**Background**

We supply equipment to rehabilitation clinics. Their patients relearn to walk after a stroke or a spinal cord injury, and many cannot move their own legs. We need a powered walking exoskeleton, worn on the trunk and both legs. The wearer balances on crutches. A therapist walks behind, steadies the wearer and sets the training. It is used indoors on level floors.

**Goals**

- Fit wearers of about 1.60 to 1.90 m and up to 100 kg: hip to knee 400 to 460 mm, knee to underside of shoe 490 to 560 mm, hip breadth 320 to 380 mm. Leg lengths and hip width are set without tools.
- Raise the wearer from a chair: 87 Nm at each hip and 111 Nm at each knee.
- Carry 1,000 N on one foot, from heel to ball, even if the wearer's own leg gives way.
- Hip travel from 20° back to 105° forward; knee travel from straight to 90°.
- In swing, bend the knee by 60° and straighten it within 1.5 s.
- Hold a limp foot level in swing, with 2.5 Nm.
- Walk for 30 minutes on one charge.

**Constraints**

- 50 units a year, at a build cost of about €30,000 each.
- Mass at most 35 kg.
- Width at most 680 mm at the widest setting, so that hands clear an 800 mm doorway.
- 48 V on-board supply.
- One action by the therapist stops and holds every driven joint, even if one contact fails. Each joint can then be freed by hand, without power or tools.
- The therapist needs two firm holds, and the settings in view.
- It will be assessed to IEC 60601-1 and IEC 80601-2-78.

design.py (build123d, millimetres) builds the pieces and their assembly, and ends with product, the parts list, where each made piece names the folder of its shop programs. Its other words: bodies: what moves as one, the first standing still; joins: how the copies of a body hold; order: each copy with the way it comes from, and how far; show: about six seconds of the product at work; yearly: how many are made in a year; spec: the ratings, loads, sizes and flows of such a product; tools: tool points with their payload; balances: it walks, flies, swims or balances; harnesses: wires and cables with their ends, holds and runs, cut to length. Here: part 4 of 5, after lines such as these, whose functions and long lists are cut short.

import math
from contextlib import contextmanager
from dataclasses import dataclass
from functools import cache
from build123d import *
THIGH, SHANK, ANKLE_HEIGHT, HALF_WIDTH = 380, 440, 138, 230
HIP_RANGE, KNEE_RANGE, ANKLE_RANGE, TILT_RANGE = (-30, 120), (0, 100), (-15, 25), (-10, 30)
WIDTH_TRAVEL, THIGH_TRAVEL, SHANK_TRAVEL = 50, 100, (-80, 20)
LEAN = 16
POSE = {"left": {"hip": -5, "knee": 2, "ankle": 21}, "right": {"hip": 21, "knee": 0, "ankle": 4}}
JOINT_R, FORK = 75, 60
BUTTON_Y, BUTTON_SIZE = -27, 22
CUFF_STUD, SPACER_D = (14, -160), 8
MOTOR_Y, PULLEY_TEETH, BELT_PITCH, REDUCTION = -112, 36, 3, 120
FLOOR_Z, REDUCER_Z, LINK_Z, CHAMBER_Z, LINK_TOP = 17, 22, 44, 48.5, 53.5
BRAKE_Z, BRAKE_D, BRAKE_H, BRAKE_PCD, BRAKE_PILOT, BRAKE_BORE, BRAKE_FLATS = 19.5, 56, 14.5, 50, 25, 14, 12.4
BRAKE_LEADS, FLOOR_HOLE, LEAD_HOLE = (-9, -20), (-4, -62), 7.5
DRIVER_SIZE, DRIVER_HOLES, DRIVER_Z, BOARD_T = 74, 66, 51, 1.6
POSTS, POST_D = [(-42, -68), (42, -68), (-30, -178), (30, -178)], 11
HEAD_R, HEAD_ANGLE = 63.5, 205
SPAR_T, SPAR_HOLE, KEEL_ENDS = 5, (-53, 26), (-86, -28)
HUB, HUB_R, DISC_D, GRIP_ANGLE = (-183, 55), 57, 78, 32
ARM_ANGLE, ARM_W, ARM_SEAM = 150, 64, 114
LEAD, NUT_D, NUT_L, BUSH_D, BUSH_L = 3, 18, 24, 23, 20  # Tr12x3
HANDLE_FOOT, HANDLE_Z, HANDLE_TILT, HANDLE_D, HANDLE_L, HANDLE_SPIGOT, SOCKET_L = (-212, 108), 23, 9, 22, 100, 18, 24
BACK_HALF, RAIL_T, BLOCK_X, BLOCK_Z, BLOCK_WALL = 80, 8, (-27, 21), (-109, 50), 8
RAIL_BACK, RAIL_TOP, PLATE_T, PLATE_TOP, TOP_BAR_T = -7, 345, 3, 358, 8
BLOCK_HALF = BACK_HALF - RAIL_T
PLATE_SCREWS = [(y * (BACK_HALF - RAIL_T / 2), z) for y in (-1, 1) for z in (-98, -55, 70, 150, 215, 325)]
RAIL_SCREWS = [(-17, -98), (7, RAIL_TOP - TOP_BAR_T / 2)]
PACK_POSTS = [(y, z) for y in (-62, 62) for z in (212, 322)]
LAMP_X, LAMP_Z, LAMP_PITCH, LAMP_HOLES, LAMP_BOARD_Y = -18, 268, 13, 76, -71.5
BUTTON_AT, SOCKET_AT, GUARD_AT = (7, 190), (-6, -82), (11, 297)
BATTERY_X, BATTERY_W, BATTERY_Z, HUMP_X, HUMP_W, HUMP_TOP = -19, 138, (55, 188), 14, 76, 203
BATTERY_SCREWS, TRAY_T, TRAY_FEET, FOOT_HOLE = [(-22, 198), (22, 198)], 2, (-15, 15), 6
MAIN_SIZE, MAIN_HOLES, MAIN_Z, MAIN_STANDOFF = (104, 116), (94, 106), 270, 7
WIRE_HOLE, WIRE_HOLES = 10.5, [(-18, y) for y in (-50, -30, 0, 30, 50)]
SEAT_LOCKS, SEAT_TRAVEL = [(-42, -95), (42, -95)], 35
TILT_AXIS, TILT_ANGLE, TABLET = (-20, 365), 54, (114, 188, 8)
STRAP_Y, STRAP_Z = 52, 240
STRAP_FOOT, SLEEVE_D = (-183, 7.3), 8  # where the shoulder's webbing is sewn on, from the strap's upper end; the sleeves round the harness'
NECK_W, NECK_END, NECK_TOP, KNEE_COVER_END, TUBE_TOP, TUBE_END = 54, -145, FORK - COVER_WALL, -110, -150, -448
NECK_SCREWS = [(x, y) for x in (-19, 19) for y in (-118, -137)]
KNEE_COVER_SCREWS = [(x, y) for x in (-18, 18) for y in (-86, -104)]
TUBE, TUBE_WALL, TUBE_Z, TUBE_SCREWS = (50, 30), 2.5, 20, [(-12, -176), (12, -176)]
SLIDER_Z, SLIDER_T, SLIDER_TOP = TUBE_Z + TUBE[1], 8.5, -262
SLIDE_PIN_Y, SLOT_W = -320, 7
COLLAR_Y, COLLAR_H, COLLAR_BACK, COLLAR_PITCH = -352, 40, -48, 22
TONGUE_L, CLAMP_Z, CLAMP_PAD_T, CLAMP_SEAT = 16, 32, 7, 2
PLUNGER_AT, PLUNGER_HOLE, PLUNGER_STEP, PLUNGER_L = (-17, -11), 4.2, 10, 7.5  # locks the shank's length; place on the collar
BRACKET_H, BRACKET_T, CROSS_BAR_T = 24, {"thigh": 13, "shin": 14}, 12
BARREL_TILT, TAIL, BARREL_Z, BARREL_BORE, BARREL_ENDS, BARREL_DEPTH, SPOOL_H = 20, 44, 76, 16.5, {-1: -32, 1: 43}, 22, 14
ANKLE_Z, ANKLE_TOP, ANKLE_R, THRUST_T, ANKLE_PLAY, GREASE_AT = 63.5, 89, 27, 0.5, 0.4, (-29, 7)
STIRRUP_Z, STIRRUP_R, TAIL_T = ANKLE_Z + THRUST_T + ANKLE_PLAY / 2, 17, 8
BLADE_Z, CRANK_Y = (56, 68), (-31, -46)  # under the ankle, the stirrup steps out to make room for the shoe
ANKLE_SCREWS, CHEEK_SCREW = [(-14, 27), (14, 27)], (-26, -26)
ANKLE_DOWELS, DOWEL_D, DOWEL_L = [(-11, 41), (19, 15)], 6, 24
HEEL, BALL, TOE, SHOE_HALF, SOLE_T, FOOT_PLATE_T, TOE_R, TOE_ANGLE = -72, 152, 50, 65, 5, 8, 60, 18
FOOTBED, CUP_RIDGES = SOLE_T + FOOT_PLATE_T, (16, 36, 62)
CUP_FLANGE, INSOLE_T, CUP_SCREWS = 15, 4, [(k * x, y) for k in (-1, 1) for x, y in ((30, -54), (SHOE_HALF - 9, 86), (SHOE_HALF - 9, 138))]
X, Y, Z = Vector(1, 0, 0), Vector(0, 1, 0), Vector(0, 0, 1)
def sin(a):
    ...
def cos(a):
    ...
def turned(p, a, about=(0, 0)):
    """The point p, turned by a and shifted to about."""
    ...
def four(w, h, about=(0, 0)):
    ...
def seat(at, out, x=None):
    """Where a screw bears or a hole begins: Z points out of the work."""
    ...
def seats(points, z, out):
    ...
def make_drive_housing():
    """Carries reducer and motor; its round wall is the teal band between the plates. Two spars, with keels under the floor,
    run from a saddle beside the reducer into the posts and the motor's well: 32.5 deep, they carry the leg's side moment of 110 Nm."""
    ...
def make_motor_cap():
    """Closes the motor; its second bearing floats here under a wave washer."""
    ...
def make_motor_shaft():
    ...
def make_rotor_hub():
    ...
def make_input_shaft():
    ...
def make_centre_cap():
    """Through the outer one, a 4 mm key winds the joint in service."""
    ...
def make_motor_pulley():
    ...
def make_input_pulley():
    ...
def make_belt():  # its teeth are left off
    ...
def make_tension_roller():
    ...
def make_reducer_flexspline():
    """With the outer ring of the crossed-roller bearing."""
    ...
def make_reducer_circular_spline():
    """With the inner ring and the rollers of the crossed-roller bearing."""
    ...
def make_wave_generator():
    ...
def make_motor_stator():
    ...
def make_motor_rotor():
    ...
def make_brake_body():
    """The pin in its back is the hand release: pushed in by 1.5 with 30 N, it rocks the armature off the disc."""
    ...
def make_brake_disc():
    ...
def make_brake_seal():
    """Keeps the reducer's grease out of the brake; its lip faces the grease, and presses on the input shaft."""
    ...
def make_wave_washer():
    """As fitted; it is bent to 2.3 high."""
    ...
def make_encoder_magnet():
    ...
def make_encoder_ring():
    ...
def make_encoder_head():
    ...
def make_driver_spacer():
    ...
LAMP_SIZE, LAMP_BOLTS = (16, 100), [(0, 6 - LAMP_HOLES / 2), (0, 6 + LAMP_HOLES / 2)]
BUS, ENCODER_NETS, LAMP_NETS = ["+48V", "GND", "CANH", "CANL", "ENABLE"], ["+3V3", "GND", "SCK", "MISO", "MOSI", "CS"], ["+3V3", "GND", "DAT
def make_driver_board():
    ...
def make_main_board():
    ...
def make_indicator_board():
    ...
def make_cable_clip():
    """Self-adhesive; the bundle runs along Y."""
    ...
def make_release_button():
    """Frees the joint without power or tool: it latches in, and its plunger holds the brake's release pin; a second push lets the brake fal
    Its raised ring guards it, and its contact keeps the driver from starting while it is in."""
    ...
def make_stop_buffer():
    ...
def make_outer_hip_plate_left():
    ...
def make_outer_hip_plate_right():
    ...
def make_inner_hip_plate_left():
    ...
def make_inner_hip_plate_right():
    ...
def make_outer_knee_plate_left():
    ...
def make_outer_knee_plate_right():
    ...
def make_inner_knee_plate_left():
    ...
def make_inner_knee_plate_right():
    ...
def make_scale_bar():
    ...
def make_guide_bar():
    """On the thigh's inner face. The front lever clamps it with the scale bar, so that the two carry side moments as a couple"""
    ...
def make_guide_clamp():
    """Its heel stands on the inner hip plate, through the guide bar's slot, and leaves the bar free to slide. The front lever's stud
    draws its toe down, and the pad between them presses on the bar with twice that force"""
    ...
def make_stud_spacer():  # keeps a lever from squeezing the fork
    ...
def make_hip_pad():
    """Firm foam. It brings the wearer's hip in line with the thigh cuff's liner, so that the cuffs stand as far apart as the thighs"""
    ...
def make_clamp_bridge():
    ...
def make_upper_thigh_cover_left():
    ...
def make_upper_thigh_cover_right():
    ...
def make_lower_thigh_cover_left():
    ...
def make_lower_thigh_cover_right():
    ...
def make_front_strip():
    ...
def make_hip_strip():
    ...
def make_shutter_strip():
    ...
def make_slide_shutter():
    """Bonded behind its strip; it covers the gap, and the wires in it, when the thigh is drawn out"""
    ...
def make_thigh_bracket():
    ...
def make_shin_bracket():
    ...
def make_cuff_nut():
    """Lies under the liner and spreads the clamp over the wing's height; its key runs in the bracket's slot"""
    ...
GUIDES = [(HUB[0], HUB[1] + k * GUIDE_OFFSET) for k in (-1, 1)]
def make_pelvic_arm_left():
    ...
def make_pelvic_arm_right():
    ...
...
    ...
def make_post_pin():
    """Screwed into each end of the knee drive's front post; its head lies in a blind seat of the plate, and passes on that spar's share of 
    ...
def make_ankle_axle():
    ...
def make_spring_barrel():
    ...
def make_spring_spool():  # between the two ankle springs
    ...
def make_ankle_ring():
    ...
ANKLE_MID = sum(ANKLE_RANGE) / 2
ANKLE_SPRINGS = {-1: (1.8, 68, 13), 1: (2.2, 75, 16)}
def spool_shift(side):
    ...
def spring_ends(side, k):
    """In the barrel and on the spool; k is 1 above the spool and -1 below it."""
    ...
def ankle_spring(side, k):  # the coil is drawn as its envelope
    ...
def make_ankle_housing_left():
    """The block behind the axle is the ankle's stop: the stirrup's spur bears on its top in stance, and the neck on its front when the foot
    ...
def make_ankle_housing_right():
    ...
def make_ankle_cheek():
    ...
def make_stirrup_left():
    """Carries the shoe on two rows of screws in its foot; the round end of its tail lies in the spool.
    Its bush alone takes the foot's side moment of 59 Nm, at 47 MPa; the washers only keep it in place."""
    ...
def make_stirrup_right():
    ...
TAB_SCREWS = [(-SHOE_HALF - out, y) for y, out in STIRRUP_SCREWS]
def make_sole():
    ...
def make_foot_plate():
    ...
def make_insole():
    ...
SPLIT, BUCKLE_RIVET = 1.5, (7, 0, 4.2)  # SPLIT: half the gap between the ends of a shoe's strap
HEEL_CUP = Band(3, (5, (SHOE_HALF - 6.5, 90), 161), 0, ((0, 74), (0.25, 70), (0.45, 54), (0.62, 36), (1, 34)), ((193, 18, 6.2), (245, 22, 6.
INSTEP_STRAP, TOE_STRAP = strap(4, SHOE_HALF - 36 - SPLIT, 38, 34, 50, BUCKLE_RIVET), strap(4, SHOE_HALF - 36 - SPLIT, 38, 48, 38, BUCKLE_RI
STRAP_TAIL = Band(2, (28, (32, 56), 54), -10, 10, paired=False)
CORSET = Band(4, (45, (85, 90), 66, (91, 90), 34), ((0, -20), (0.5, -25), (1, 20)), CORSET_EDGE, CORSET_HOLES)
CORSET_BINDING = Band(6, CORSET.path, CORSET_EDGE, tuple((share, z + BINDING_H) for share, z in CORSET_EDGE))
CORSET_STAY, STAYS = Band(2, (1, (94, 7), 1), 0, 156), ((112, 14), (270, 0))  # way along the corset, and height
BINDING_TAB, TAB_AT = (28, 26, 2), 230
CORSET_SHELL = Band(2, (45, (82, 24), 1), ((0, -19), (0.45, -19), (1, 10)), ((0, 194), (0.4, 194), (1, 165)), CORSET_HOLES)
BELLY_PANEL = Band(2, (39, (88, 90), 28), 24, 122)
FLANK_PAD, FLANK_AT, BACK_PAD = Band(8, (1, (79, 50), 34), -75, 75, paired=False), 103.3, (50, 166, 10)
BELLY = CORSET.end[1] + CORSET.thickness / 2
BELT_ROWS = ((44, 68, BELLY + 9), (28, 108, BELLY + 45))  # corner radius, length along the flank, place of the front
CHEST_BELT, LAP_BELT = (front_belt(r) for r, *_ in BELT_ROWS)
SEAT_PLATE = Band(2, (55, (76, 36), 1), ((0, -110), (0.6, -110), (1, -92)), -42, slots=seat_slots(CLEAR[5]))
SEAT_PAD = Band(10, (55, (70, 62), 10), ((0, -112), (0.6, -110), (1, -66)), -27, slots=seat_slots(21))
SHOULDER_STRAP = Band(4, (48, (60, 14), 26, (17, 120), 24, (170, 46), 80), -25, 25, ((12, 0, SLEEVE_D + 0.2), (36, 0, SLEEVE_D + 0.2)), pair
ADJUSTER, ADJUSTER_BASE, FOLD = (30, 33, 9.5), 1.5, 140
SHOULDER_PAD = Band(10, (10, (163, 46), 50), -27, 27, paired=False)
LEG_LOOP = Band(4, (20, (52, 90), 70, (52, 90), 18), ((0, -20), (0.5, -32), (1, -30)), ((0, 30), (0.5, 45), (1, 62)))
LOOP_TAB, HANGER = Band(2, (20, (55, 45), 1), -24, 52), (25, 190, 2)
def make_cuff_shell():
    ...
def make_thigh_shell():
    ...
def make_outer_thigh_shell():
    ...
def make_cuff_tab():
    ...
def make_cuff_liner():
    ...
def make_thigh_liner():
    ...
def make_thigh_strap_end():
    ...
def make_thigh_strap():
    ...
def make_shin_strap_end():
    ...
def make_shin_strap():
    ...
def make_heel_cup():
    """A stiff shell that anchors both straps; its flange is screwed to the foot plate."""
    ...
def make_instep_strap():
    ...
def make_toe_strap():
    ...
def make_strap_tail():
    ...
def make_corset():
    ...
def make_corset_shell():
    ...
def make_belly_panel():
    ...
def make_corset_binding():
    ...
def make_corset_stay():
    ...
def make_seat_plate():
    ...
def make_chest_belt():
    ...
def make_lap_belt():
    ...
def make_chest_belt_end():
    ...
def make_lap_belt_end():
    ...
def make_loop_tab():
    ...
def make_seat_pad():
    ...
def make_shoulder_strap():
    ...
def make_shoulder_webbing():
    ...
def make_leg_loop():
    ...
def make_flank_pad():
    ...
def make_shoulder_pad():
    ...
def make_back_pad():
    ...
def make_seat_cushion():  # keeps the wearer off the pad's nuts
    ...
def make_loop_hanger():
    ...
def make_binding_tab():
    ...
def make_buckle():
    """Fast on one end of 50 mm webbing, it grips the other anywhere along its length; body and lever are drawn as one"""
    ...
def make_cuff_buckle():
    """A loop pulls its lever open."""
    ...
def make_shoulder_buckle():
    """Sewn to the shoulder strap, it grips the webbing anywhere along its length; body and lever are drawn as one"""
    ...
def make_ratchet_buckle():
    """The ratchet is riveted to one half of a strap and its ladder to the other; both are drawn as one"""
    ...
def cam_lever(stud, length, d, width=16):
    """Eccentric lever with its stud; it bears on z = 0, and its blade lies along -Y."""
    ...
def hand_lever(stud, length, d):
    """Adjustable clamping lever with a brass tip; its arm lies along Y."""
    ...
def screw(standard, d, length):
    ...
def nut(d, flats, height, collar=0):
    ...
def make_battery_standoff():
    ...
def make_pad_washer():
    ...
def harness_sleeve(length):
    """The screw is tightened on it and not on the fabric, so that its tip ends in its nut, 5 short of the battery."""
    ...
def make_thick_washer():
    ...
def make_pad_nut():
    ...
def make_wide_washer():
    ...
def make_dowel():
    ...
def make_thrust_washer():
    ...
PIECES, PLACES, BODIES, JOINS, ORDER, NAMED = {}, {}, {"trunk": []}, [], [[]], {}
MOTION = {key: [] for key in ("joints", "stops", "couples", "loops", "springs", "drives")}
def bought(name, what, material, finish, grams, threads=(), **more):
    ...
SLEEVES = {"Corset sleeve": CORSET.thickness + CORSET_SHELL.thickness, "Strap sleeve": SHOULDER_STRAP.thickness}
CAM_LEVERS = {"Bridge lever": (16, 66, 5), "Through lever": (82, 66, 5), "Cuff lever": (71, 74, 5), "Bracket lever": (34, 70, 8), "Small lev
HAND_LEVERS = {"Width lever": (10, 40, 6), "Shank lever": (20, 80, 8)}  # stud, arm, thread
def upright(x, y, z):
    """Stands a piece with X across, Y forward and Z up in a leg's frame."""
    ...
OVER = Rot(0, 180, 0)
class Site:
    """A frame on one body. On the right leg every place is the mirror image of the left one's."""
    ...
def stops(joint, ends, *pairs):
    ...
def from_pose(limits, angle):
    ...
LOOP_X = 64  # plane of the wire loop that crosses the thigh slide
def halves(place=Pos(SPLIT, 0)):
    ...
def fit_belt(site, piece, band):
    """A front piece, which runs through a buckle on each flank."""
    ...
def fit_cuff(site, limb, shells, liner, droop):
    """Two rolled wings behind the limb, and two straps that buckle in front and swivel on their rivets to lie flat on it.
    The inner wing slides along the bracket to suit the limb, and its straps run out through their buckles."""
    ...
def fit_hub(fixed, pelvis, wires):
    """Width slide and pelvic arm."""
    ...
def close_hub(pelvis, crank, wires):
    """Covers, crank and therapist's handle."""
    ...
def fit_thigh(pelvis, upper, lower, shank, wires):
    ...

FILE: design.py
def fit_shank(shank, slider, foot):
    side = shank.side
    plug = shank.put("Knee block", way=-Z)
    shank.screws("ISO10642", 5, 25, seats(NECK_SCREWS, NECK_TOP, Z))
    for z, face, out in ((0, 0, -Z), (NECK_TOP, FORK, Z)):
        shank.put("Knee cover", Pos(0, 0, z), out, 20)
        shank.screws("ISO7380", 3, 6, seats(KNEE_COVER_SCREWS, face, out))
    tube = shank.put("Shank tube", way=-Y, join=(plug, "glue"))
    shank.screws("ISO10642", 4, 12, seats(TUBE_SCREWS, SLIDER_Z, Z))
    shank.put("Tube cap", Pos(0, TUBE_END), -Y, join=(tube, "glue"))
    housed = slider.at(Rot(0, 0, -BARREL_TILT))
    barrel = housed.at(upright(-TAIL, 0, BARREL_Z))
    spool, shift = barrel.at(body=f"{side} spool"), spool_shift(side)

    def spring(k, name):
        wire, free, coils = ANKLE_SPRINGS[k]
        bought(f"{name} ankle spring {side}", f"compression spring {wire} x 16 x {free}, {coils} active coils, ground and shot-peened", "spring steel", "steel", round(0.26 * wire ** 2 * (coils + 2)))
        ends = spring_ends(side, k)
        copy = spool.put(f"{name} ankle spring *", Pos(0, 0, min(ends)), Z * k, 70)
        barrel.put("Spring barrel", seat((0, 0, BARREL_ENDS[k]), Z * -k), Z * k)
        MOTION["springs"].append({"copy": copy, "from": [spool.body, barrel.point(0, 0, ends[1])], "to": [slider.body, barrel.point(0, 0, ends[0])]})

    collar = slider.at(Pos(0, SHANK + COLLAR_Y))
    collar.put("Shank collar *", path=[collar.way(Z * -4), collar.way(X * -60)])
    with slider.group(f"{side} ankle", -Y, 200):
        housing = housed.put("Ankle housing *")
        housed.put("Grease plug", Pos(*GREASE_AT, ANKLE_TOP), Z, 20)
        follower = spool.put("Spring spool", Pos(0, 0, shift), -Z, 80)
        slider.put("Thrust washer", Pos(0, 0, STIRRUP_Z + BUSH_L + ANKLE_PLAY / 2), -Z)
        with foot.group(f"{side} stirrup", -Z):
            stirrup = foot.put("Stirrup *")
            foot.put("Ankle bush", Pos(0, 0, STIRRUP_Z), Z, join=(stirrup, "press"))
        spring(-1, "Lower")
        spring(1, "Upper")
        slider.put("Dowel", [Pos(*p, SLIDER_Z + 0.5) for p in ANKLE_DOWELS], -Z, 30, join=(housing, "press"))  # they, not the screws, take the moment at the stops
        slider.put("Thrust washer", Pos(0, 0, ANKLE_Z), -Z)
        housed.put("Ankle cheek", Pos(0, 0, (ANKLE_Z + SLIDER_Z + SLIDER_T) / 2), -Z, flip=Z)
        slider.put("Shank slider", way=-Z)
        slider.screws("ISO10642", 5, 25, seats(ANKLE_SCREWS, SLIDER_Z, -Z))
        housed.screws("ISO7380", 5, 16, seats([CHEEK_SCREW], SLIDER_Z + SLIDER_T, -Z))
        slider.put("Ankle ring", Pos(0, 0, ANKLE_TOP), Z)
        slider.put("Ankle axle", way=Z)
    pin = slider.put("Slide pin", Pos(0, SHANK + SLIDE_PIN_Y), -Z)
    collar.screws("ISO10642", 5, 12, seats(COLLAR_SCREWS, SLIDER_Z + SLIDER_T + 5, Z))
    collar.screws("ISO7380", 5, 8, seats(COLLAR_SCREWS, TUBE_Z - 8, -Z))
    pad = collar.put("Clamp pad", way=Y, travel=45, flip=Y)
    collar.put("Shank lever", seat((CLAMP_SEAT - CLAMP_PAD_T - TUBE[0] / 2 - HAND_LEVERS["Shank lever"][0], 0, CLAMP_Z), -X, Z), -X)
    collar.put("Lock plunger", seat((*PLUNGER_AT, TUBE_Z - 8), -Z), -Z)
    shank.joint(f"{side} shank length", "slide", slider, -Y, (0, COLLAR_Y, SLIDER_Z), range=list(SHANK_TRAVEL), holds_by=[pad, tube])
    stops(f"{side} shank length", SHANK_TRAVEL, (pin, tube))
    ends = from_pose(ANKLE_RANGE, POSE[side]["ankle"])
    slider.joint(f"{side} ankle", "hinge", foot, Z, (0, 0, STIRRUP_Z + BUSH_L / 2), range=ends, holds_by=[follower, stirrup])
    stops(f"{side} ankle", ends, (stirrup, housing))
    barrel.joint(f"{side} spool", "slide", spool, Z, (0, 0, shift))
    MOTION["loops"].append({"between": [spool.body, foot.body], "type": "slot", "axis": foot.way(Z), "along": housed.way(X),
                            "at": foot.point(*turned((TAIL, 0), 180 - BARREL_TILT - ANKLE_MID), STIRRUP_Z + TAIL_T - 2)})


def fit_shoe(foot):
    shoe = foot.at(upright(0, -ANKLE_HEIGHT, BLADE_Z[1] + SHOE_HALF))
    upper = shoe.at(Pos(0, HEEL + HEEL_CUP.thickness / 2, FOOTBED))
    with shoe.group(f"{foot.side} shoe", X, 40):
        plate = shoe.put("Foot plate", Pos(0, 0, SOLE_T + FOOT_PLATE_T / 2), flip=Z)
        shoe.put("Sole", way=-Z, join=(plate, "glue"))
        NAMED[f"{foot.side} insole"] = shoe.put("Insole", Pos(0, 0, FOOTBED), Z, join=(plate, "glue"))
        cup = upper.put("Heel cup", way=Z)
        shoe.screws("ISO10642", 4, 12, seats(CUP_SCREWS, FOOTBED + INSOLE_T, Z))
        stud = HEEL_CUP.holes[2][:2]  # on the inner side, for an extra ankle strap
        washer = upper.put("Wide washer", HEEL_CUP.outside(*stud), X, 10)
        rivet = upper.put("Heel rivet", HEEL_CUP.inside(*stud), -X, 20)
        JOINS.extend([rivet, held, "stake"] for held in (washer, cup))
        for (s, z, _), band, piece, lean in zip(HEEL_CUP.holes, (INSTEP_STRAP, TOE_STRAP), ("Instep strap", "Toe strap"), (16, 48)):
            arch = upper.at(Pos(0, HEEL_CUP.at(s)[1], z) * Rot(-90 - lean, 0, 0) * Pos(0, -band.at(band.holes[0][0])[1]))
            ends = [arch.put(piece, place, Plane(place).x_dir, flip=Z) for place in halves()]
            buckle = arch.put("Ratchet buckle", band.outside(0, 0), -Y, flip=Y)
            for k, place, end in zip((1, -1), halves(), ends):
                top = arch.put("Buckle rivet", place * band.outside(*BUCKLE_RIVET[:2]) * Pos(0, 0, 5), -Y, 20)
                low = upper.put("Shoe rivet", HEEL_CUP.inside(k * s, z), X * -k, 20)
                JOINS.extend([rivet, held, "stake"] for rivet, held in ((top, end), (top, buckle), (low, end), (low, cup)))
            if band is TOE_STRAP:
                arch.put("Strap tail", Pos(-19, -(band.thickness + STRAP_TAIL.thickness) / 2) * Rot(0, 225, 0), -Y, flip=Z, join=(ends[1], "sew"))
    shoe.screws("ISO7380", 4, 16, seats(TAB_SCREWS, SOLE_T, -Z))


def fit_cuffs(lower, shank):
    side, thigh, shin = lower.side, lower.at(Pos(0, -THIGH - CUFF_STUD[1])), shank.at(Pos(0, TUBE_TOP - BRACKET_H / 2))
    with thigh.group(f"{side} thigh cuff", -X, 280):
        fit_cuff(thigh, "thigh", ("Outer thigh shell", "Thigh shell"), "Thigh liner", (27, 24))
    thigh.put("Cuff lever", Pos(CUFF_STUD[0], 0) * OVER, -Z, 90)
    with shin.group(f"{side} shin cuff", -X, 240):
        fit_cuff(shin, "shin", ("Cuff shell", "Cuff shell"), "Cuff liner", (20, 14))
    shin.put("Bracket lever", Pos(0, 0, TUBE_Z - BRACKET_T["shin"]) * Rot(0, 0, -86) * OVER, -Z)


def fit_leg(side):
    pose, wires = POSE[side], {}
    fixed = Site(Pos(0, HALF_WIDTH, HIP_HEIGHT) * Rot(90, 0, 0) * Rot(0, 0, -LEAN), "trunk", side)
    pelvis = fixed.at(body=f"{side} pelvis")
    upper = pelvis.at(Rot(0, 0, pose["hip"]), f"{side} upper thigh")
    lower = upper.at(body=f"{side} lower thigh")
    shank = lower.at(Pos(0, -THIGH) * Rot(0, 0, -pose["knee"]), f"{side} shank")
    slider = shank.at(Pos(0, -SHANK), f"{side} lower shank")
    foot = slider.at(Rot(0, 0, pose["ankle"]), f"{side} foot")
    crank = fit_hub(fixed, pelvis, wires)
    fit_thigh(pelvis, upper, lower, shank, wires)
    close_hub(pelvis, crank, wires)
    fit_shank(shank, slider, foot)
    fit_shoe(foot)
    return {**wires, "pelvis": pelvis, "upper": upper, "lower": lower, "shank": shank, "foot": foot}


LEG_CLIPS, HANDLE_CLIPS, CHARGE_CLIPS = ((36, 160), (49, 72), (50, -44)), ((16, 160), (28, 72), (36, 14)), ((0, 165), (0, 72), (0, -20))  # two on the tray, one in the block
TOP_CLIPS, LOW_CLIPS, BLOCK_CLIPS = (sorted({(k * y, z) for y, z in row for k in (-1, 1)}) for row in zip(LEG_CLIPS, HANDLE_CLIPS, CHARGE_CLIPS))


def fit_spine(back):
    """Pelvic block, side rails and their buttons."""
    NAMED["block"] = back.put("Pelvic block")
    for k, hand in ((1, "left"), (-1, "right")):
        face = lambda x, z, y=BACK_HALF: seat((x, k * y, z), Y * k)
        back.put(f"Side rail {hand}", way=Y * k)
        if k > 0:
            back.put("Top bar", Pos(0, 0, RAIL_TOP), -Y)
        back.screws("ISO10642", 4, 16, [face(*p) for p in RAIL_SCREWS])
        NAMED[f"{hand} button"] = back.put("Stop button" if k > 0 else "Power button", face(*BUTTON_AT), Y * k)
        back.put("Panel nut", face(*BUTTON_AT, BLOCK_HALF - 3), Y * -k)
        back.put("Rail guard", face(*GUARD_AT), Y * k)
        back.screws("ISO7380", 3, 8, [face(GUARD_AT[0], GUARD_AT[1] + dz, BACK_HALF + 3) for dz in (-20, 20)])
    NAMED["socket"] = back.put("Charge socket", face(*SOCKET_AT), -Y)
    back.put("Wall grommet", seats(WIRE_HOLES, BLOCK_Z[1], Z), Z, 15, join=(NAMED["block"], "press"))
    for y, z in BLOCK_CLIPS:
        NAMED["clip", y, z] = back.clip(NAMED["block"], (BLOCK_X[0] + 3, y, z), X, -Z)


def fit_backpack(back):
    inside, front = BLOCK_X[1], BLOCK_X[1] + PLATE_T
    face = lambda points, x=front, out=X: [seat((x, y, z), out) for y, z in points]
    with back.group("back plate", X):
        plate = back.put("Back plate", Pos(inside, 0))
        back.put("Clinch nut", face(CORSET_SCREWS + STRAP_SCREWS, inside, -X), -X, join=(plate, "press"))
        back.put("Clinch standoff", face(four(*MAIN_HOLES, (0, MAIN_Z)), front, -X), X, join=(plate, "press"))
        back.put("Battery standoff", face(BATTERY_SCREWS, front, -X), X, join=(plate, "press"))
        NAMED["main"] = back.put("Main board", MAIN_BOARD, -X)
        back.screws("ISO7380", 3, 6, face(four(*MAIN_HOLES, (0, MAIN_Z)), inside - MAIN_STANDOFF - BOARD_T, -X))
    back.screws("ISO7380", 4, 10, face(PLATE_SCREWS))
    NAMED["battery"] = back.put("Battery", way=-X)
    tray = back.put("Cable tray", Pos(BATTERY_X, 0), path=[back.way(Z * 7), back.way(X * -50)])
    back.screws("ISO4762", 4, 40, face(BATTERY_SCREWS, BATTERY_X - TRAY_T, -X))
    for y, z in TOP_CLIPS + LOW_CLIPS:
        NAMED["clip", y, z] = back.clip(tray, (BATTERY_X - TRAY_T, y, z), -X, -Z)
    with back.group("backpack cover", -X):
        cover = back.put("Backpack cover")
        back.put("Insert", face(PACK_POSTS, inside), X, join=(cover, "press"))  # knurled, and set with heat
        back.put("Indicator window", seat((LAMP_X, WINDOW[2] - BACK_HALF, LAMP_Z), -Y), -Y, join=(cover, "glue"))
        NAMED["indicator"] = back.put("Indicator board", LAMP_BOARD, X)
        back.at(LAMP_BOARD).screws("TAPPING", 2.2, 6.5, seats(LAMP_BOLTS, 0, -Z))
    back.screws("ISO7380", 3, 8, face(PACK_POSTS))
    hinge = back.at(Pos(TILT_AXIS[0], 0, TILT_AXIS[1]))
    tablet = hinge.at(Rot(0, -TILT_ANGLE, 0), "tablet")
    foot = hinge.put("Tablet foot", way=Z)
    back.screws("ISO7380", 4, 12, seats(FOOT_SCREWS, RAIL_TOP + FOOT_T, Z))
    cradle = tablet.put("Tablet cradle", way=Z)
    for k in (-1, 1):
        tablet.put("Pad washer", seat((0, 12 * k, 0), Y * k), Y * k, 20)
    tablet.screws("ISO4762", 5, 35, [seat((0, -13, 0), -Y)])
    tablet.put("Lock nut M5", seat((0, 13, 0), Y), Y)
    body, screen = (tablet.copy(piece, Pos(10, 0, 17)) for piece in ("Tablet", "Tablet screen"))
    tablet.step([body, screen], Z)
    JOINS.extend([[screen, body, "glue"], [body, cradle, "glue"]])  # an adhesive pad holds it on the cradle
    hinge.joint("tablet tilt", "hinge", tablet, Y, range=list(TILT_RANGE), holds_by=[cradle, foot])
    stops("tablet tilt", TILT_RANGE, (cradle, foot))


def fit_shoulder(site, shell):
    """The padded strap from the back plate, and the webbing by which it is let out."""
    band = SHOULDER_STRAP
    x, y, heading = band.at(sum(band.lengths[:5]) - SHOULDER_PAD.path[0], (band.thickness + SHOULDER_PAD.thickness) / 2)
    upper = site.put("Shoulder strap", way=Y, travel=40)
    site.put("Shoulder pad", Pos(x, y) * Rot(0, 0, heading), -X, 10, join=(upper, "glue"))
    buckle = site.put("Shoulder buckle", band.outside(band.length - ADJUSTER[0] / 2, 0), Y, 20, join=(upper, "sew"))
    JOINS.append([buckle, site.put("Shoulder webbing", Pos(*STRAP_FOOT), join=(shell, "sew"), in_place="threaded"), "clamp"])


def fit_corset(back):
    t = CORSET.thickness
    torso = back.at(Pos(BLOCK_X[1] + PLATE_T + t / 2, 0) * Rot(0, 0, -90))
    saddle, face = torso.at(body="seat"), SEAT_PLATE.thickness - t / 2
    plate = saddle.put("Seat plate", Pos(0, (SEAT_PLATE.thickness - t) / 2), Y, 40)
    levers = back.put("Seat lever", [seat((BLOCK_X[0], y, z), -X, Y) for y, z in SEAT_LOCKS], -X, 90)
    nuts = torso.put("Pad nut", [seat((y, face, z), Y) for y, z in SEAT_LOCKS], Y, 20)
    pad = saddle.put("Seat pad", Pos(0, face + SEAT_PAD.thickness / 2), Y, 40, join=(plate, "glue"))
    saddle.put("Seat cushion", seat((0, face + SEAT_PAD.thickness, 0), Y, -X), Y, 20, join=(pad, "glue"))
    torso.joint("seat height", "slide", saddle, -Z, (SEAT_LOCKS[0][0], face - 1, SEAT_LOCKS[0][1]), range=[0, SEAT_TRAVEL], holds_by=[nuts[0], plate])
    stops("seat height", (0, SEAT_TRAVEL), (levers[0], plate))
    NAMED["corset"] = corset = torso.put("Corset", way=Y)
    torso.put("Corset binding", Pos(0, (CORSET_BINDING.thickness - t) / 2), Z, 20, join=(corset, "sew"))
    lining = t / 2 + CORSET_SHELL.thickness
    shell = torso.put("Corset shell", Pos(0, (t + CORSET_SHELL.thickness) / 2), Y, 20, join=(corset, "sew"))
    torso.put("Back pad", seat((0, lining, 88), Y), Y, 20, join=(shell, "glue"))
    torso.put("Belly panel", Pos(0, BELLY - t - BELLY_PANEL.thickness / 2) * Rot(0, 0, 180), Z, 130, join=(corset, "sew"))  # hook and loop on both wings
    for k in (-1, 1):
        fit_shoulder(torso.at(Location(Plane((k * STRAP_Y, 0, STRAP_Z), x_dir=Z, z_dir=-X))), shell)
    for places, piece, length in ((CORSET_SCREWS, "Corset sleeve", 12), (STRAP_SCREWS, "Strap sleeve", 10)):
        feet = [seat((y, -t / 2, z), Y) for y, z in places]
        torso.put(piece, feet, Y, 10)
        torso.put("Pad washer", [foot * Pos(0, 0, SLEEVES[piece]) for foot in feet], Y, 10)
        torso.screws("ISO7380", 5, length, [foot * Pos(0, 0, SLEEVES[piece] + 1) for foot in feet])
    for k in (-1, 1):
        for s, z in STAYS:
            x, y, heading = CORSET.at(k * s, -(t + CORSET_STAY.thickness) / 2)
            torso.put("Corset stay", Pos(x, y, z) * Rot(0, 0, heading), X * k, 10, join=(corset, "sew"))
        torso.put("Binding tab", CORSET.outside(k * TAB_AT, CORSET.height(CORSET_BINDING.top, TAB_AT) - BINDING_TAB[1] / 2), X * k, 10, join=(corset, "sew"))
        x, y, heading = CORSET.at(k * FLANK_AT, (t + FLANK_PAD.thickness) / 2)
        torso.put("Flank pad", Pos(x, y, 75) * Rot(0, 0, heading) * Rot(0, 90 - 90 * k, 0), X * -k, 20, join=(corset, "glue"))
    for piece, band, (*_, y), z in zip(("Chest belt", "Lap belt"), (CHEST_BELT, LAP_BELT), BELT_ROWS, (76, 16)):
        belt = torso.at(Pos(0, y, z) * Rot(0, 0, 180))
        webbing = fit_belt(belt, piece, band)
    for k in (-1, 1):
        hanger = belt.put("Loop hanger", seat((k * 70, LAP_BELT.thickness / 2, -92), Y), -Z, 40, join=(webbing, "sew"))
        thigh = belt.at(Pos(k * 80, (LAP_BELT.thickness + LEG_LOOP.thickness) / 2 + HANGER[2], -172))
        loop = thigh.put("Leg loop", way=Y, travel=20, join=(hanger, "sew"))
        closure = Pos(0, LEG_LOOP.end[1] + (LEG_LOOP.thickness + LOOP_TAB.thickness) / 2) * Rot(0, 0, 180)
        thigh.put("Loop tab", closure, Y, 20, join=(loop, "sew"))  # sewn to one end, hook and loop on the other


STRIDE = POSE["right"]["hip"] - LEAN
FOOT_PITCH = STRIDE + POSE["right"]["ankle"]
HIP_HEIGHT = (THIGH + SHANK) * cos(STRIDE) + ANKLE_HEIGHT * cos(FOOT_PITCH) - HEEL * sin(FOOT_PITCH)
MAIN_BOARD = seat((BLOCK_X[1] - MAIN_STANDOFF, 0, MAIN_Z), -X, -Y)
BACK = Site(Pos(0, 0, HIP_HEIGHT) * Rot(0, LEAN, 0) * Pos(HUB[0], 0, HUB[1]), "trunk")
fit_spine(BACK)
LEGS = {side: fit_leg(side) for side in POSE}
fit_backpack(BACK)
fit_corset(BACK)
for leg in LEGS.values():
    fit_cuffs(leg["lower"], leg["shank"])


# ================================================================ wiring
# Rails: battery 46.8 V, 20 A, to the main board's J1. The DC relay K1, after a precharge, and a 7.5 A fuse feed each leg (J4, J5; up to 5 A
#   in walking, 7 A in rising); a chopper holds that rail under 57 V when the drives feed back.
#   A 1 A fuse and the power button (J2) feed the main board's 12 V 1 A and 3.3 V 0.3 A; each driver makes its own. Charger: J6, 3 A fuse.
# Stop button (J3): one contact opens K1's coil and cuts both legs; the other opens ENABLE, which shuts the bridges before the
#   relay parts. Either one lets all four brakes fall in; the release buttons then free them by hand, without power.
# Main board: handle buttons J7 and J8, indicator board J9, CAN to the four drivers in the leg cables, radio to the tablet.
# Each driver: bus J1 to J3, motor J4 (100 V bridge; 5.3 A, 15 A peak), joint encoder J5, release button J6, thermistor J7,
#   brake J8 (0.15 A, fused 0.5 A); the motor's encoder is on the board. One board serves all four joints, so some sockets stay empty.
# The tablet runs on its own battery, and has no lead.
HARNESSES = []
BUS_WIRES = ["AWG18 PTFE red", "AWG18 PTFE black", "AWG26 PTFE yellow", "AWG26 PTFE green", "AWG26 PTFE white"]
LEG_PLUG = (143, 29, 13)  # along the arm, across it, and deep
COLOURS = ["red", "black", "yellow", "green", "white", "blue"]


def socket(board, ref, **more):
    return {"board": board, "ref": ref, **more}


def leads(site, on, at, out, row, pitch, by="lead"):
    return {"on": on, "by": by, "at": site.point(*at), "out": site.way(out), "row": site.way(row), "pitch": pitch}


def inline(site, on, by, at, out, row, mates, **more):
    """The half of a plug pair that lies in a run."""
    return {"on": on, "by": by, "at": site.point(*at), "out": site.way(Vector(out).normalized()), "row": site.way(row), "mates": mates, **more}


def stuck(site, on, at, along):
    return {"by": "glue", "on": on, "at": site.point(*at), "along": site.way(along)}


def led(site, *points):
    return [site.point(*p) for p in points]


def cores(nets, size, amps, pins=None):
    return [[net, f"a.{pins[k] if pins else k + 1}", f"b.{k + 1}", f"{size} {COLOURS[k]}", amps] for k, net in enumerate(nets)]


def bus(supply=BUS[0]):
    return [[net, f"a.{k + 1}", f"b.{k + 1}", wire, 5 if k < 2 else 0.05] for k, (net, wire) in enumerate(zip([supply, *BUS[1:]], BUS_WIRES))]


def harness(name, after, a, b, way, holds=None, cover=None, braided=(), **content):
    """braided: the two holds between which it lies in the open."""
    via = ["a", *way, "b"]
    cuts = [via.index(place) for place in ("a", *braided, "b")]
    runs = [{"via": via[i:k + 1], "cover": kind} for i, k, kind in zip(cuts, cuts[1:], (cover, "braid", cover))] if cover else [via]
    HARNESSES.append({"name": name, "after": after, "ends": {"a": a, "b": b}, "holds": holds or {}, "runs": runs, **content})


def wire_drive(name, unit):
    site, board = unit["site"], unit["board"]
    harness(f"{name} motor", board, socket(board, "J4"), leads(site, unit["stator"], (0, MOTOR_Y - 40, 35.6), -Y, X, 2.4),
            [LENGTH["motor"], *led(site, (0, -171, 41))], wires=cores("UVW", "AWG18 PTFE", 5.3))
    harness(f"{name} thermistor", board, socket(board, "J7"), leads(site, unit["stator"], (40, MOTOR_Y + 2, 35.6), X, Y, 1.25),
            [LENGTH["thermistor"], *led(site, (51, -109, 42))], wires=cores(["NTC", "GND"], "AWG28 PTFE", 0.001))
    harness(f"{name} encoder", board, socket(board, "J5"), leads(site, unit["head"], (*turned((HEAD_R, 9), HEAD_ANGLE), 30), (*turned((0, 1), HEAD_ANGLE), 0), Z, 1),
            [LENGTH["encoder"], *led(site, (-51, -98, 43), (-53, -82, 35), (-51.5, -64, 33), (-48, -49, 31))], wires=cores(ENCODER_NETS, "AWG28 PTFE", 0.05))
    harness(f"{name} button", "@{} outer {} plate".format(*name.split()), socket(board, "J6"), leads(site, unit["button"], (0, BUTTON_Y - 4, 10.5), -Y, X, 1.5),
            [LENGTH["button"][0], *led(site, (-48, -85, 42), (-51.5, -70, 27), (-52, -58, 24)), "floor",
             LENGTH["button"][1], *led(site, (-37, -54, 24), (-24, -62, 23.5), (-12, -61, 26), (*FLOOR_HOLE, 19), (-3, -52, 10.5))],
            {"floor": stuck(site, unit["housing"], (-45.5, SPAR_HOLE[0], 23.4), X)}, wires=cores(["RELEASE", "GND"], "AWG28 PTFE", 0.001))
    above, through, below = LENGTH["brake"]
    harness(f"{name} brake", board, socket(board, "J8"), leads(site, unit["brake"], (*BRAKE_LEADS, BRAKE_Z), -Z, X, 1.5),
            [above, *led(site, (49, -92, 46), (52, -80, 33), (51.5, -68, 26), (50, -57, 25), (POSTS[1][0], *SPAR_HOLE), (33, -62, 23.5)), "above", through, *led(site, (5, -63, 26), (*FLOOR_HOLE, 20), (-7, -56, 14.5)),
             "below", below, *led(site, (-9, -27, 14.5))],
            {"above": stuck(site, unit["housing"], (20, -68, 23.2), -X), "below": stuck(site, unit["housing"], (-9, -42, FLOOR_Z - 1.2), Y)}, wires=cores(["+48V_BRAKE", "BRAKE"], "AWG26 PTFE", 0.15))


def wire_leg(side, leg):
    k, pelvis, upper, lower, hip, knee = 1 if side == "left" else -1, *(leg[key] for key in ("pelvis", "upper", "lower", "hip", "knee"))
    trunk = lambda *points: led(BACK, *((x, k * y, z) for x, y, z in points))
    clips = lambda places: {name: NAMED["clip", k * y, z] for name, (y, z) in zip(("top", "low", "block"), places)}
    along_arm, last = pelvis.at(Rot(0, 0, ARM_ANGLE)), {"after": "@back plate", "fitted_in_place": True}
    wire_drive(f"{side} hip", hip)
    wire_drive(f"{side} knee", knee)
    # The leg is unplugged under the hub cover, so that it comes off, and the lead that flexes at the hip is renewed, with the backpack shut.
    first, battery, down, width, guide = LENGTH["leg"]
    harness(f"{side} leg", f"@{side} outer hip plate", socket(NAMED["main"], "J4" if k > 0 else "J5", keyed="not needed: both leg sockets carry the same bus", **last),
            inline(along_arm, leg["carrier"], "Micro-Fit 2x3", LEG_PLUG, (1, 1, 0), Z, f"{side} hip lead.a", fitted_in_place=True),
            [first, *trunk((-23.5, 31, 207)), "top", battery, "low", down, *trunk((-18, 50, 48), (-21.5, 50, 15)), "block",
             width, *trunk((-12, 30, -76), (-2, 9, -48)), "grommet", guide, *led(pelvis, (*GUIDES[0], 24)), *led(along_arm, (164, 57, 12))],
            {**clips(LEG_CLIPS), "grommet": leg["lower grommet"]}, "twisted", wires=bus(f"+48V_{side.upper()}>+48V"))
    plug, arm, joint, plate, over = LENGTH["hip"]
    harness(f"{side} hip lead", f"@{side} outer hip plate", inline(along_arm, leg["carrier"], "Micro-Fit 2x3", LEG_PLUG, (-1, -1, 0), Z, f"{side} leg.b"), socket(hip["board"], "J1"),
            [plug, "carrier", arm, *led(along_arm, (93, 8, 24), (90, 1, 43), (76, 0, 51.2)), "arm", joint, *led(upper, (-4, -2, 52.5)), "joint", plate, "plate",
             over, *led(hip["site"], (0, -150, 56), (-2, -166, 52), (-11, -174, 48))],
            {"carrier": leg["carrier clip"], "arm": leg["arm clip"], "joint": hip["joint clip"], "plate": stuck(upper, hip["inner"], (0, -76, 55), -Y)}, "twisted", wires=bus())
    top, loop, tail = LENGTH["thigh"]
    harness(f"{side} thigh", f"@{side} outer hip plate", socket(hip["board"], "J2" if k > 0 else "J3"), socket(knee["board"], "J3" if k > 0 else "J2", after=f"@{side} outer knee plate"),
            [top, *led(upper, (60, -134, 49)), "upper", loop, *led(upper, (LOOP_X, -268, 50), (LOOP_X, -290, 30), (LOOP_X, -268, 10)), "lower",
             tail, *led(lower, (60, -202, 19), (55, -218, 29), (55, -246, 35))],
            {"upper": hip["slide clip"], "lower": knee["slide clip"]}, "twisted", ("upper", "lower"), wires=bus())
    first, battery, down, width, guide = LENGTH["handle"]
    handle, mouth, pair = leg["handle"], (0, 0, -SOCKET_L), cores([side.upper(), "GND"], "AWG26", 0.001)
    harness(f"{side} handle lead", leg["trigger"], inline(handle, leg["tube"], "PicoBlade 2", mouth, Z, X, f"{side} handle.b"),
            leads(handle, leg["trigger"], (0, TRIGGER[0] - 11, HANDLE_L + TRIGGER[1] - 2), -Y, X, 2), [LENGTH["handle lead"], *led(handle, (0, -3, HANDLE_L))], wires=pair)
    harness(f"{side} handle", f"@{side} outer hip plate", socket(NAMED["main"], "J7" if k > 0 else "J8", **last),
            inline(handle, leg["tube"], "PicoBlade 2", mouth, -Z, X, f"{side} handle lead.a", fitted_in_place=True),
            [first, *trunk((-22, 10, 209)), "top", battery, "low", down, *trunk((-18, 30, 48)), "block", width, *trunk((-12, 24, -8), (-2, 9, 12)), "grommet",
             guide, *led(pelvis, (*GUIDES[1], 24), (-190, 79, 10), (-208, 64, 13), (-218, 64, 20))],
            {**clips(HANDLE_CLIPS), "grommet": leg["upper grommet"]}, "sleeve", wires=pair)


def wire_backpack(main):
    harness("battery", NAMED["battery"], socket(main, "J1"), leads(BACK, NAMED["battery"], (-13, -14, HUMP_TOP), Z, -Y, 4),
            [LENGTH["battery"], *led(BACK, (-31, -17, 236), (-22, -15, 218))], wires=cores(["BAT", "GND"], "AWG14 silicone", 10, pins=(2, 1)))
    for name, ref, k, tail, nets in (("stop button", "J3", 1, 24, ["+12V", "COIL", "READY", "ENABLE"]), ("power button", "J2", -1, 22, ["KEY", "ON"])):
        button = leads(BACK, NAMED["left button" if k > 0 else "right button"], (BUTTON_AT[0], k * (BACK_HALF - tail), BUTTON_AT[1]), Y * -k, X, 3, "solder")
        harness(name, "@back plate", socket(main, ref), button, [LENGTH[name], *led(BACK, (-8, 43 * k, 234), (2, 45 * k, 202))], wires=cores(nets, "AWG24", 0.2))
    first, battery, down, across = LENGTH["charger"]
    harness("charger", NAMED["clip", *BLOCK_CLIPS[-1]]["by"], socket(main, "J6", after="@back plate", fitted_in_place=True), leads(BACK, NAMED["socket"], (SOCKET_AT[0], 13 - BACK_HALF, SOCKET_AT[1]), Y, X, 3.5, "solder"),
            [first, *led(BACK, (-22, 32, 254), (-26, 2, 222)), "top", battery, "low", down, *led(BACK, (-18, 0, 48)), "block", across, *led(BACK, (-21, -2, -70), (-16, -28, -87))],
            {name: NAMED["clip", *place] for name, place in zip(("top", "low", "block"), CHARGE_CLIPS)}, "twisted", wires=cores(["CHARGE", "GND"], "AWG22 silicone", 2, pins=(3, 1)))
    harness("indicator", "@back plate", socket(main, "J9"), socket(NAMED["indicator"], "J1"),
            [LENGTH["indicator"], *led(BACK, (-18, -46, 262), (-24, -52, 215), (-20, -63, 192))], wires=cores(LAMP_NETS, "AWG28 PTFE", 0.03))


# Free lengths between plugs and holds
LENGTH = {"motor": 38, "thermistor": 31, "encoder": 90, "button": (60, 84), "brake": (98, 55, 26), "leg": (75, 92, 117, 120, 235), "hip": (33, 78, 107, 24, 130), "thigh": (72, 210, 95),
          "handle": (80, 92, 61, 90, 255), "handle lead": 155, "battery": 90, "stop button": 75, "power button": 75, "charger": (138, 95, 95, 130), "indicator": 130}
for item in LEGS.items():
    wire_leg(*item)
wire_backpack(NAMED["main"])


def gait(seconds, **legs):
    """One phase of the walk: hip, knee and ankle of each leg, from upright."""
    return {"move": {f"{side} {joint}": angle - POSE[side][joint] for side, angles in legs.items() for joint, angle in zip(("hip", "knee", "ankle"), angles)}, "seconds": seconds}


def copies(name, piece):
    return [place * piece for place in PLACES[name]]


if __name__ == "__main__":
    assembly = Compound(children=[
        *copies("Pelvic block", make_pelvic_block()),  # Pelvic block
        *copies("Side rail left", make_side_rail_left()),  # Side rail left
        *copies("Top bar", make_top_bar()),  # Top bar
        *copies("Rail guard", make_rail_guard()),  # Rail guard
        *copies("Side rail right", make_side_rail_right()),  # Side rail right
        *copies("Width housing", make_width_housing()),  # Width housing
        *copies("Hub carrier left", make_hub_carrier_left()),  # Hub carrier left
        *copies("Width guide", make_width_guide()),  # Width guide
        *copies("Pelvic arm left", make_pelvic_arm_left()),  # Pelvic arm left
        *copies("Hub lid", make_hub_lid()),  # Hub lid
        *copies("Drive housing", make_drive_housing()),  # Drive housing
        *copies("Input shaft", make_input_shaft()),  # Input shaft
        *copies("Motor shaft", make_motor_shaft()),  # Motor shaft
        *copies("Rotor hub", make_rotor_hub()),  # Rotor hub
        *copies("Motor cap", make_motor_cap()),  # Motor cap
        *copies("Driver board", make_driver_board()),  # Driver board
        *copies("Outer hip plate left", make_outer_hip_plate_left()),  # Outer hip plate left
        *copies("Centre cap", make_centre_cap()),  # Centre cap
        *copies("Front strip", make_front_strip()),  # Front strip
        *copies("Hip strip", make_hip_strip()),  # Hip strip
        *copies("Shutter strip", make_shutter_strip()),  # Shutter strip
        *copies("Slide shutter", make_slide_shutter()),  # Slide shutter
        *copies("Stud spacer", make_stud_spacer()),  # Stud spacer
        *copies("Inner hip plate left", make_inner_hip_plate_left()),  # Inner hip plate left
        *copies("Stop buffer", make_stop_buffer()),  # Stop buffer
        *copies("Knee link", make_knee_link()),  # Knee link
        *copies("Post pin", make_post_pin()),  # Post pin
        *copies("Outer knee plate left", make_outer_knee_plate_left()),  # Outer knee plate left
        *copies("Inner knee plate left", make_inner_knee_plate_left()),  # Inner knee plate left
        *copies("Scale bar", make_scale_bar()),  # Scale bar
        *copies("Guide bar", make_guide_bar()),  # Guide bar
        *copies("Stop screw", make_stop_screw()),  # Stop screw
        *copies("Guide clamp", make_guide_clamp()),  # Guide clamp
        *copies("Hip pad", make_hip_pad()),  # Hip pad
        *copies("Upper thigh cover left", make_upper_thigh_cover_left()),  # Upper thigh cover left
        *copies("Lower thigh cover left", make_lower_thigh_cover_left()),  # Lower thigh cover left
        *copies("Clamp bridge", make_clamp_bridge()),  # Clamp bridge
        *copies("Hub cover left", make_hub_cover_left()),  # Hub cover left
        *copies("Arm cover", make_arm_cover()),  # Arm cover
        *copies("Crank disc", make_crank_disc()),  # Crank disc
        *copies("Handle tube", make_handle_tube()),  # Handle tube
        *copies("Handle head", make_handle_head()),  # Handle head
        *copies("Lock stud", make_lock_stud()),  # Lock stud
        *copies("Handle lever", make_handle_lever()),  # Handle lever
        *copies("Lever tip", make_lever_tip()),  # Lever tip
        *copies("Knee block", make_knee_block()),  # Knee block
        *copies("Knee cover", make_knee_cover()),  # Knee cover
        *copies("Shank tube", make_shank_tube()),  # Shank tube
        *copies("Tube cap", make_tube_cap()),  # Tube cap
        *copies("Shank collar left", make_shank_collar_left()),  # Shank collar left

        *copies("Ankle housing left", make_ankle_housing_left()),  # Ankle housing left
        *copies("Spring spool", make_spring_spool()),  # Spring spool
        *copies("Stirrup left", make_stirrup_left()),  # Stirrup left
        *copies("Stirrup right", make_stirrup_right()),  # Stirrup right
        *copies("Spring barrel", make_spring_barrel()),  # Spring barrel
        *copies("Ankle cheek", make_ankle_cheek()),  # Ankle cheek
        *copies("Shank slider", make_shank_slider()),  # Shank slider
        *copies("Ankle ring", make_ankle_ring()),  # Ankle ring
        *copies("Ankle axle", make_ankle_axle()),  # Ankle axle
        *copies("Slide pin", make_slide_pin()),  # Slide pin
        *copies("Clamp pad", make_clamp_pad()),  # Clamp pad
        *copies("Foot plate", make_foot_plate()),  # Foot plate
        *copies("Sole", make_sole()),  # Sole
        *copies("Insole", make_insole()),  # Insole
        *copies("Heel cup", make_heel_cup()),  # Heel cup
        *copies("Instep strap", make_instep_strap()),  # Instep strap
        *copies("Toe strap", make_toe_strap()),  # Toe strap
        *copies("Strap tail", make_strap_tail()),  # Strap tail
        *copies("Hub carrier right", make_hub_carrier_right()),  # Hub carrier right
        *copies("Pelvic arm right", make_pelvic_arm_right()),  # Pelvic arm right
        *copies("Outer hip plate right", make_outer_hip_plate_right()),  # Outer hip plate right
        *copies("Inner hip plate right", make_inner_hip_plate_right()),  # Inner hip plate right
        *copies("Outer knee plate right", make_outer_knee_plate_right()),  # Outer knee plate right
        *copies("Inner knee plate right", make_inner_knee_plate_right()),  # Inner knee plate right
        *copies("Upper thigh cover right", make_upper_thigh_cover_right()),  # Upper thigh cover right
        *copies("Lower thigh cover right", make_lower_thigh_cover_right()),  # Lower thigh cover right
        *copies("Hub cover right", make_hub_cover_right()),  # Hub cover right
        *copies("Shank collar right", make_shank_collar_right()),  # Shank collar right
        *copies("Ankle housing right", make_ankle_housing_right()),  # Ankle housing right
        *copies("Back plate", make_back_plate()),  # Back plate
        *copies("Main board", make_main_board()),  # Main board
        *copies("Cable tray", make_cable_tray()),  # Cable tray
        *copies("Backpack cover", make_backpack_cover()),  # Backpack cover
        *copies("Indicator window", make_indicator_window()),  # Indicator window
        *copies("Indicator board", make_indicator_board()),  # Indicator board
        *copies("Tablet foot", make_tablet_foot()),  # Tablet foot
        *copies("Tablet cradle", make_tablet_cradle()),  # Tablet cradle
        *copies("Seat plate", make_seat_plate()),  # Seat plate
        *copies("Seat pad", make_seat_pad()),  # Seat pad
        *copies("Seat cushion", make_seat_cushion()),  # Seat cushion
        *copies("Corset", make_corset()),  # Corset
        *copies("Corset binding", make_corset_binding()),  # Corset binding
        *copies("Corset shell", make_corset_shell()),  # Corset shell
        *copies("Corset stay", make_corset_stay()),  # Corset stay
        *copies("Binding tab", make_binding_tab()),  # Binding tab
        *copies("Belly panel", make_belly_panel()),  # Belly panel
        *copies("Back pad", make_back_pad()),  # Back pad
        *copies("Flank pad", make_flank_pad()),  # Flank pad
        *copies("Shoulder strap", make_shoulder_strap()),  # Shoulder strap
        *copies("Shoulder pad", make_shoulder_pad()),  # Shoulder pad
        *copies("Shoulder webbing", make_shoulder_webbing()),  # Shoulder webbing
        *copies("Chest belt", make_chest_belt()),  # Chest belt
        *copies("Chest belt end", make_chest_belt_end()),  # Chest belt end
        *copies("Lap belt", make_lap_belt()),  # Lap belt
        *copies("Lap belt end", make_lap_belt_end()),  # Lap belt end
        *copies("Loop hanger", make_loop_hanger()),  # Loop hanger
        *copies("Leg loop", make_leg_loop()),  # Leg loop
        *copies("Loop tab", make_loop_tab()),  # Loop tab
        *copies("Cuff shell", make_cuff_shell()),  # Cuff shell
        *copies("Cuff nut", make_cuff_nut()),  # Cuff nut
        *copies("Thigh shell", make_thigh_shell()),  # Thigh shell
        *copies("Outer thigh shell", make_outer_thigh_shell()),  # Outer thigh shell
        *copies("Cuff tab", make_cuff_tab()),  # Cuff tab
        *copies("Thigh liner", make_thigh_liner()),  # Thigh liner
        *copies("Thigh strap end", make_thigh_strap_end()),  # Thigh strap end
        *copies("Shin strap end", make_shin_strap_end()),  # Shin strap end
        *copies("Thigh strap", make_thigh_strap()),  # Thigh strap
        *copies("Thigh bracket", make_thigh_bracket()),  # Thigh bracket
        *copies("Cuff liner", make_cuff_liner()),  # Cuff liner
        *copies("Shin strap", make_shin_strap()),  # Shin strap
        *copies("Shin bracket", make_shin_bracket()),  # Shin bracket
        *copies("Stop button", make_stop_button()),  # Stop button
        *copies("Panel nut", nut(16, 19, 3)),  # Panel nut
        *copies("Power button", make_power_button()),  # Power button
        *copies("Wall grommet", make_wall_grommet()),  # Wall grommet
        *copies("Cable clip", make_cable_clip()),  # Cable clip
        *copies("Guide bush", make_guide_bush()),  # Guide bush
        *copies("Lead nut", make_lead_nut()),  # Lead nut
        *copies("Screw bush", make_screw_bush()),  # Screw bush
        *copies("Lead screw", make_lead_screw()),  # Lead screw
        *copies("Encoder ring", make_encoder_ring()),  # Encoder ring
        *copies("Arm grommet", make_arm_grommet()),  # Arm grommet
        *copies("Guide circlip", make_guide_circlip()),  # Guide circlip
        *copies("Guide grommet", make_guide_grommet()),  # Guide grommet
        *copies("Width lever", hand_lever(*HAND_LEVERS["Width lever"])),  # Width lever
        *copies("Encoder head", make_encoder_head()),  # Encoder head
        *copies("Tension roller", make_tension_roller()),  # Tension roller
        *copies("Reducer flexspline", make_reducer_flexspline()),  # Reducer flexspline
        *copies("Reducer circular spline", make_reducer_circular_spline()),  # Reducer circular spline
        *copies("Wave generator", make_wave_generator()),  # Wave generator
        *copies("Motor stator", make_motor_stator()),  # Motor stator
        *copies("Motor rotor", make_motor_rotor()),  # Motor rotor
        *copies("Encoder magnet", make_encoder_magnet()),  # Encoder magnet
        *copies("Driver spacer", make_driver_spacer()),  # Driver spacer
        *copies("Motor pulley", make_motor_pulley()),  # Motor pulley
        *copies("Input pulley", make_input_pulley()),  # Input pulley
        *copies("Belt", make_belt()),  # Belt
        *copies("Release button", make_release_button()),  # Release button
        *copies("Brake body", make_brake_body()),  # Brake body
        *copies("Brake disc", make_brake_disc()),  # Brake disc
        *copies("Brake seal", make_brake_seal()),  # Brake seal
        *copies("Bridge lever", cam_lever(*CAM_LEVERS["Bridge lever"])),  # Bridge lever
        *copies("Through lever", cam_lever(*CAM_LEVERS["Through lever"])),  # Through lever
        *copies("Handle button", make_handle_button()),  # Handle button
        *copies("Upper ankle spring left", ankle_spring("left", 1)),  # Upper ankle spring left
        *copies("Thrust washer", make_thrust_washer()),  # Thrust washer
        *copies("Ankle bush", make_guide_bush()),  # Ankle bush
        *copies("Lower ankle spring left", ankle_spring("left", -1)),  # Lower ankle spring left
        *copies("Shank lever", hand_lever(*HAND_LEVERS["Shank lever"])),  # Shank lever
        *copies("Lock plunger", make_lock_plunger()),  # Lock plunger
        *copies("Ratchet buckle", make_ratchet_buckle()),  # Ratchet buckle
        *copies("Upper ankle spring right", ankle_spring("right", 1)),  # Upper ankle spring right
        *copies("Lower ankle spring right", ankle_spring("right", -1)),  # Lower ankle spring right
        *copies("Battery", make_battery()),  # Battery
        *copies("Pad washer", make_pad_washer()),  # Pad washer
        *copies("Tablet", make_tablet()),  # Tablet
        *copies("Tablet screen", make_tablet_screen()),  # Tablet screen
        *copies("Seat lever", cam_lever(*CAM_LEVERS["Seat lever"])),  # Seat lever
        *copies("Pad nut", make_pad_nut()),  # Pad nut
        *copies("Buckle", make_buckle()),  # Buckle
        *copies("Cuff buckle", make_cuff_buckle()),  # Cuff buckle
        *copies("Shoulder buckle", make_shoulder_buckle()),  # Shoulder buckle
        *copies("Corset sleeve", harness_sleeve(SLEEVES["Corset sleeve"])),  # Corset sleeve
        *copies("Strap sleeve", harness_sleeve(SLEEVES["Strap sleeve"])),  # Strap sleeve
        *copies("Wide washer", make_wide_washer()),  # Wide washer
        *copies("Thick washer", make_thick_washer()),  # Thick washer
        *copies("Wave washer", make_wave_washer()),  # Wave washer
        *copies("Dowel", make_dowel()),  # Dowel
        *copies("Battery standoff", make_battery_standoff()),  # Battery standoff
        *copies("Grease plug", screw("ISO4026", 8, 6)),  # Grease plug
        *copies("Cuff lever", cam_lever(*CAM_LEVERS["Cuff lever"])),  # Cuff lever
        *copies("Small lever", cam_lever(*CAM_LEVERS["Small lever"])),  # Small lever
        *copies("Bracket lever", cam_lever(*CAM_LEVERS["Bracket lever"])),  # Bracket lever
        *copies("Countersunk screw M4x16", screw("ISO10642", 4, 16)),  # Countersunk screw M4x16
        *copies("Button screw M3x8", screw("ISO7380", 3, 8)),  # Button screw M3x8
        *copies("Charge socket", make_charge_socket()),  # Charge socket
        *copies("Set screw M4x8", screw("ISO4026", 4, 8)),  # Set screw M4x8
        *copies("Cap screw M5x30", screw("ISO4762", 5, 30)),  # Cap screw M5x30
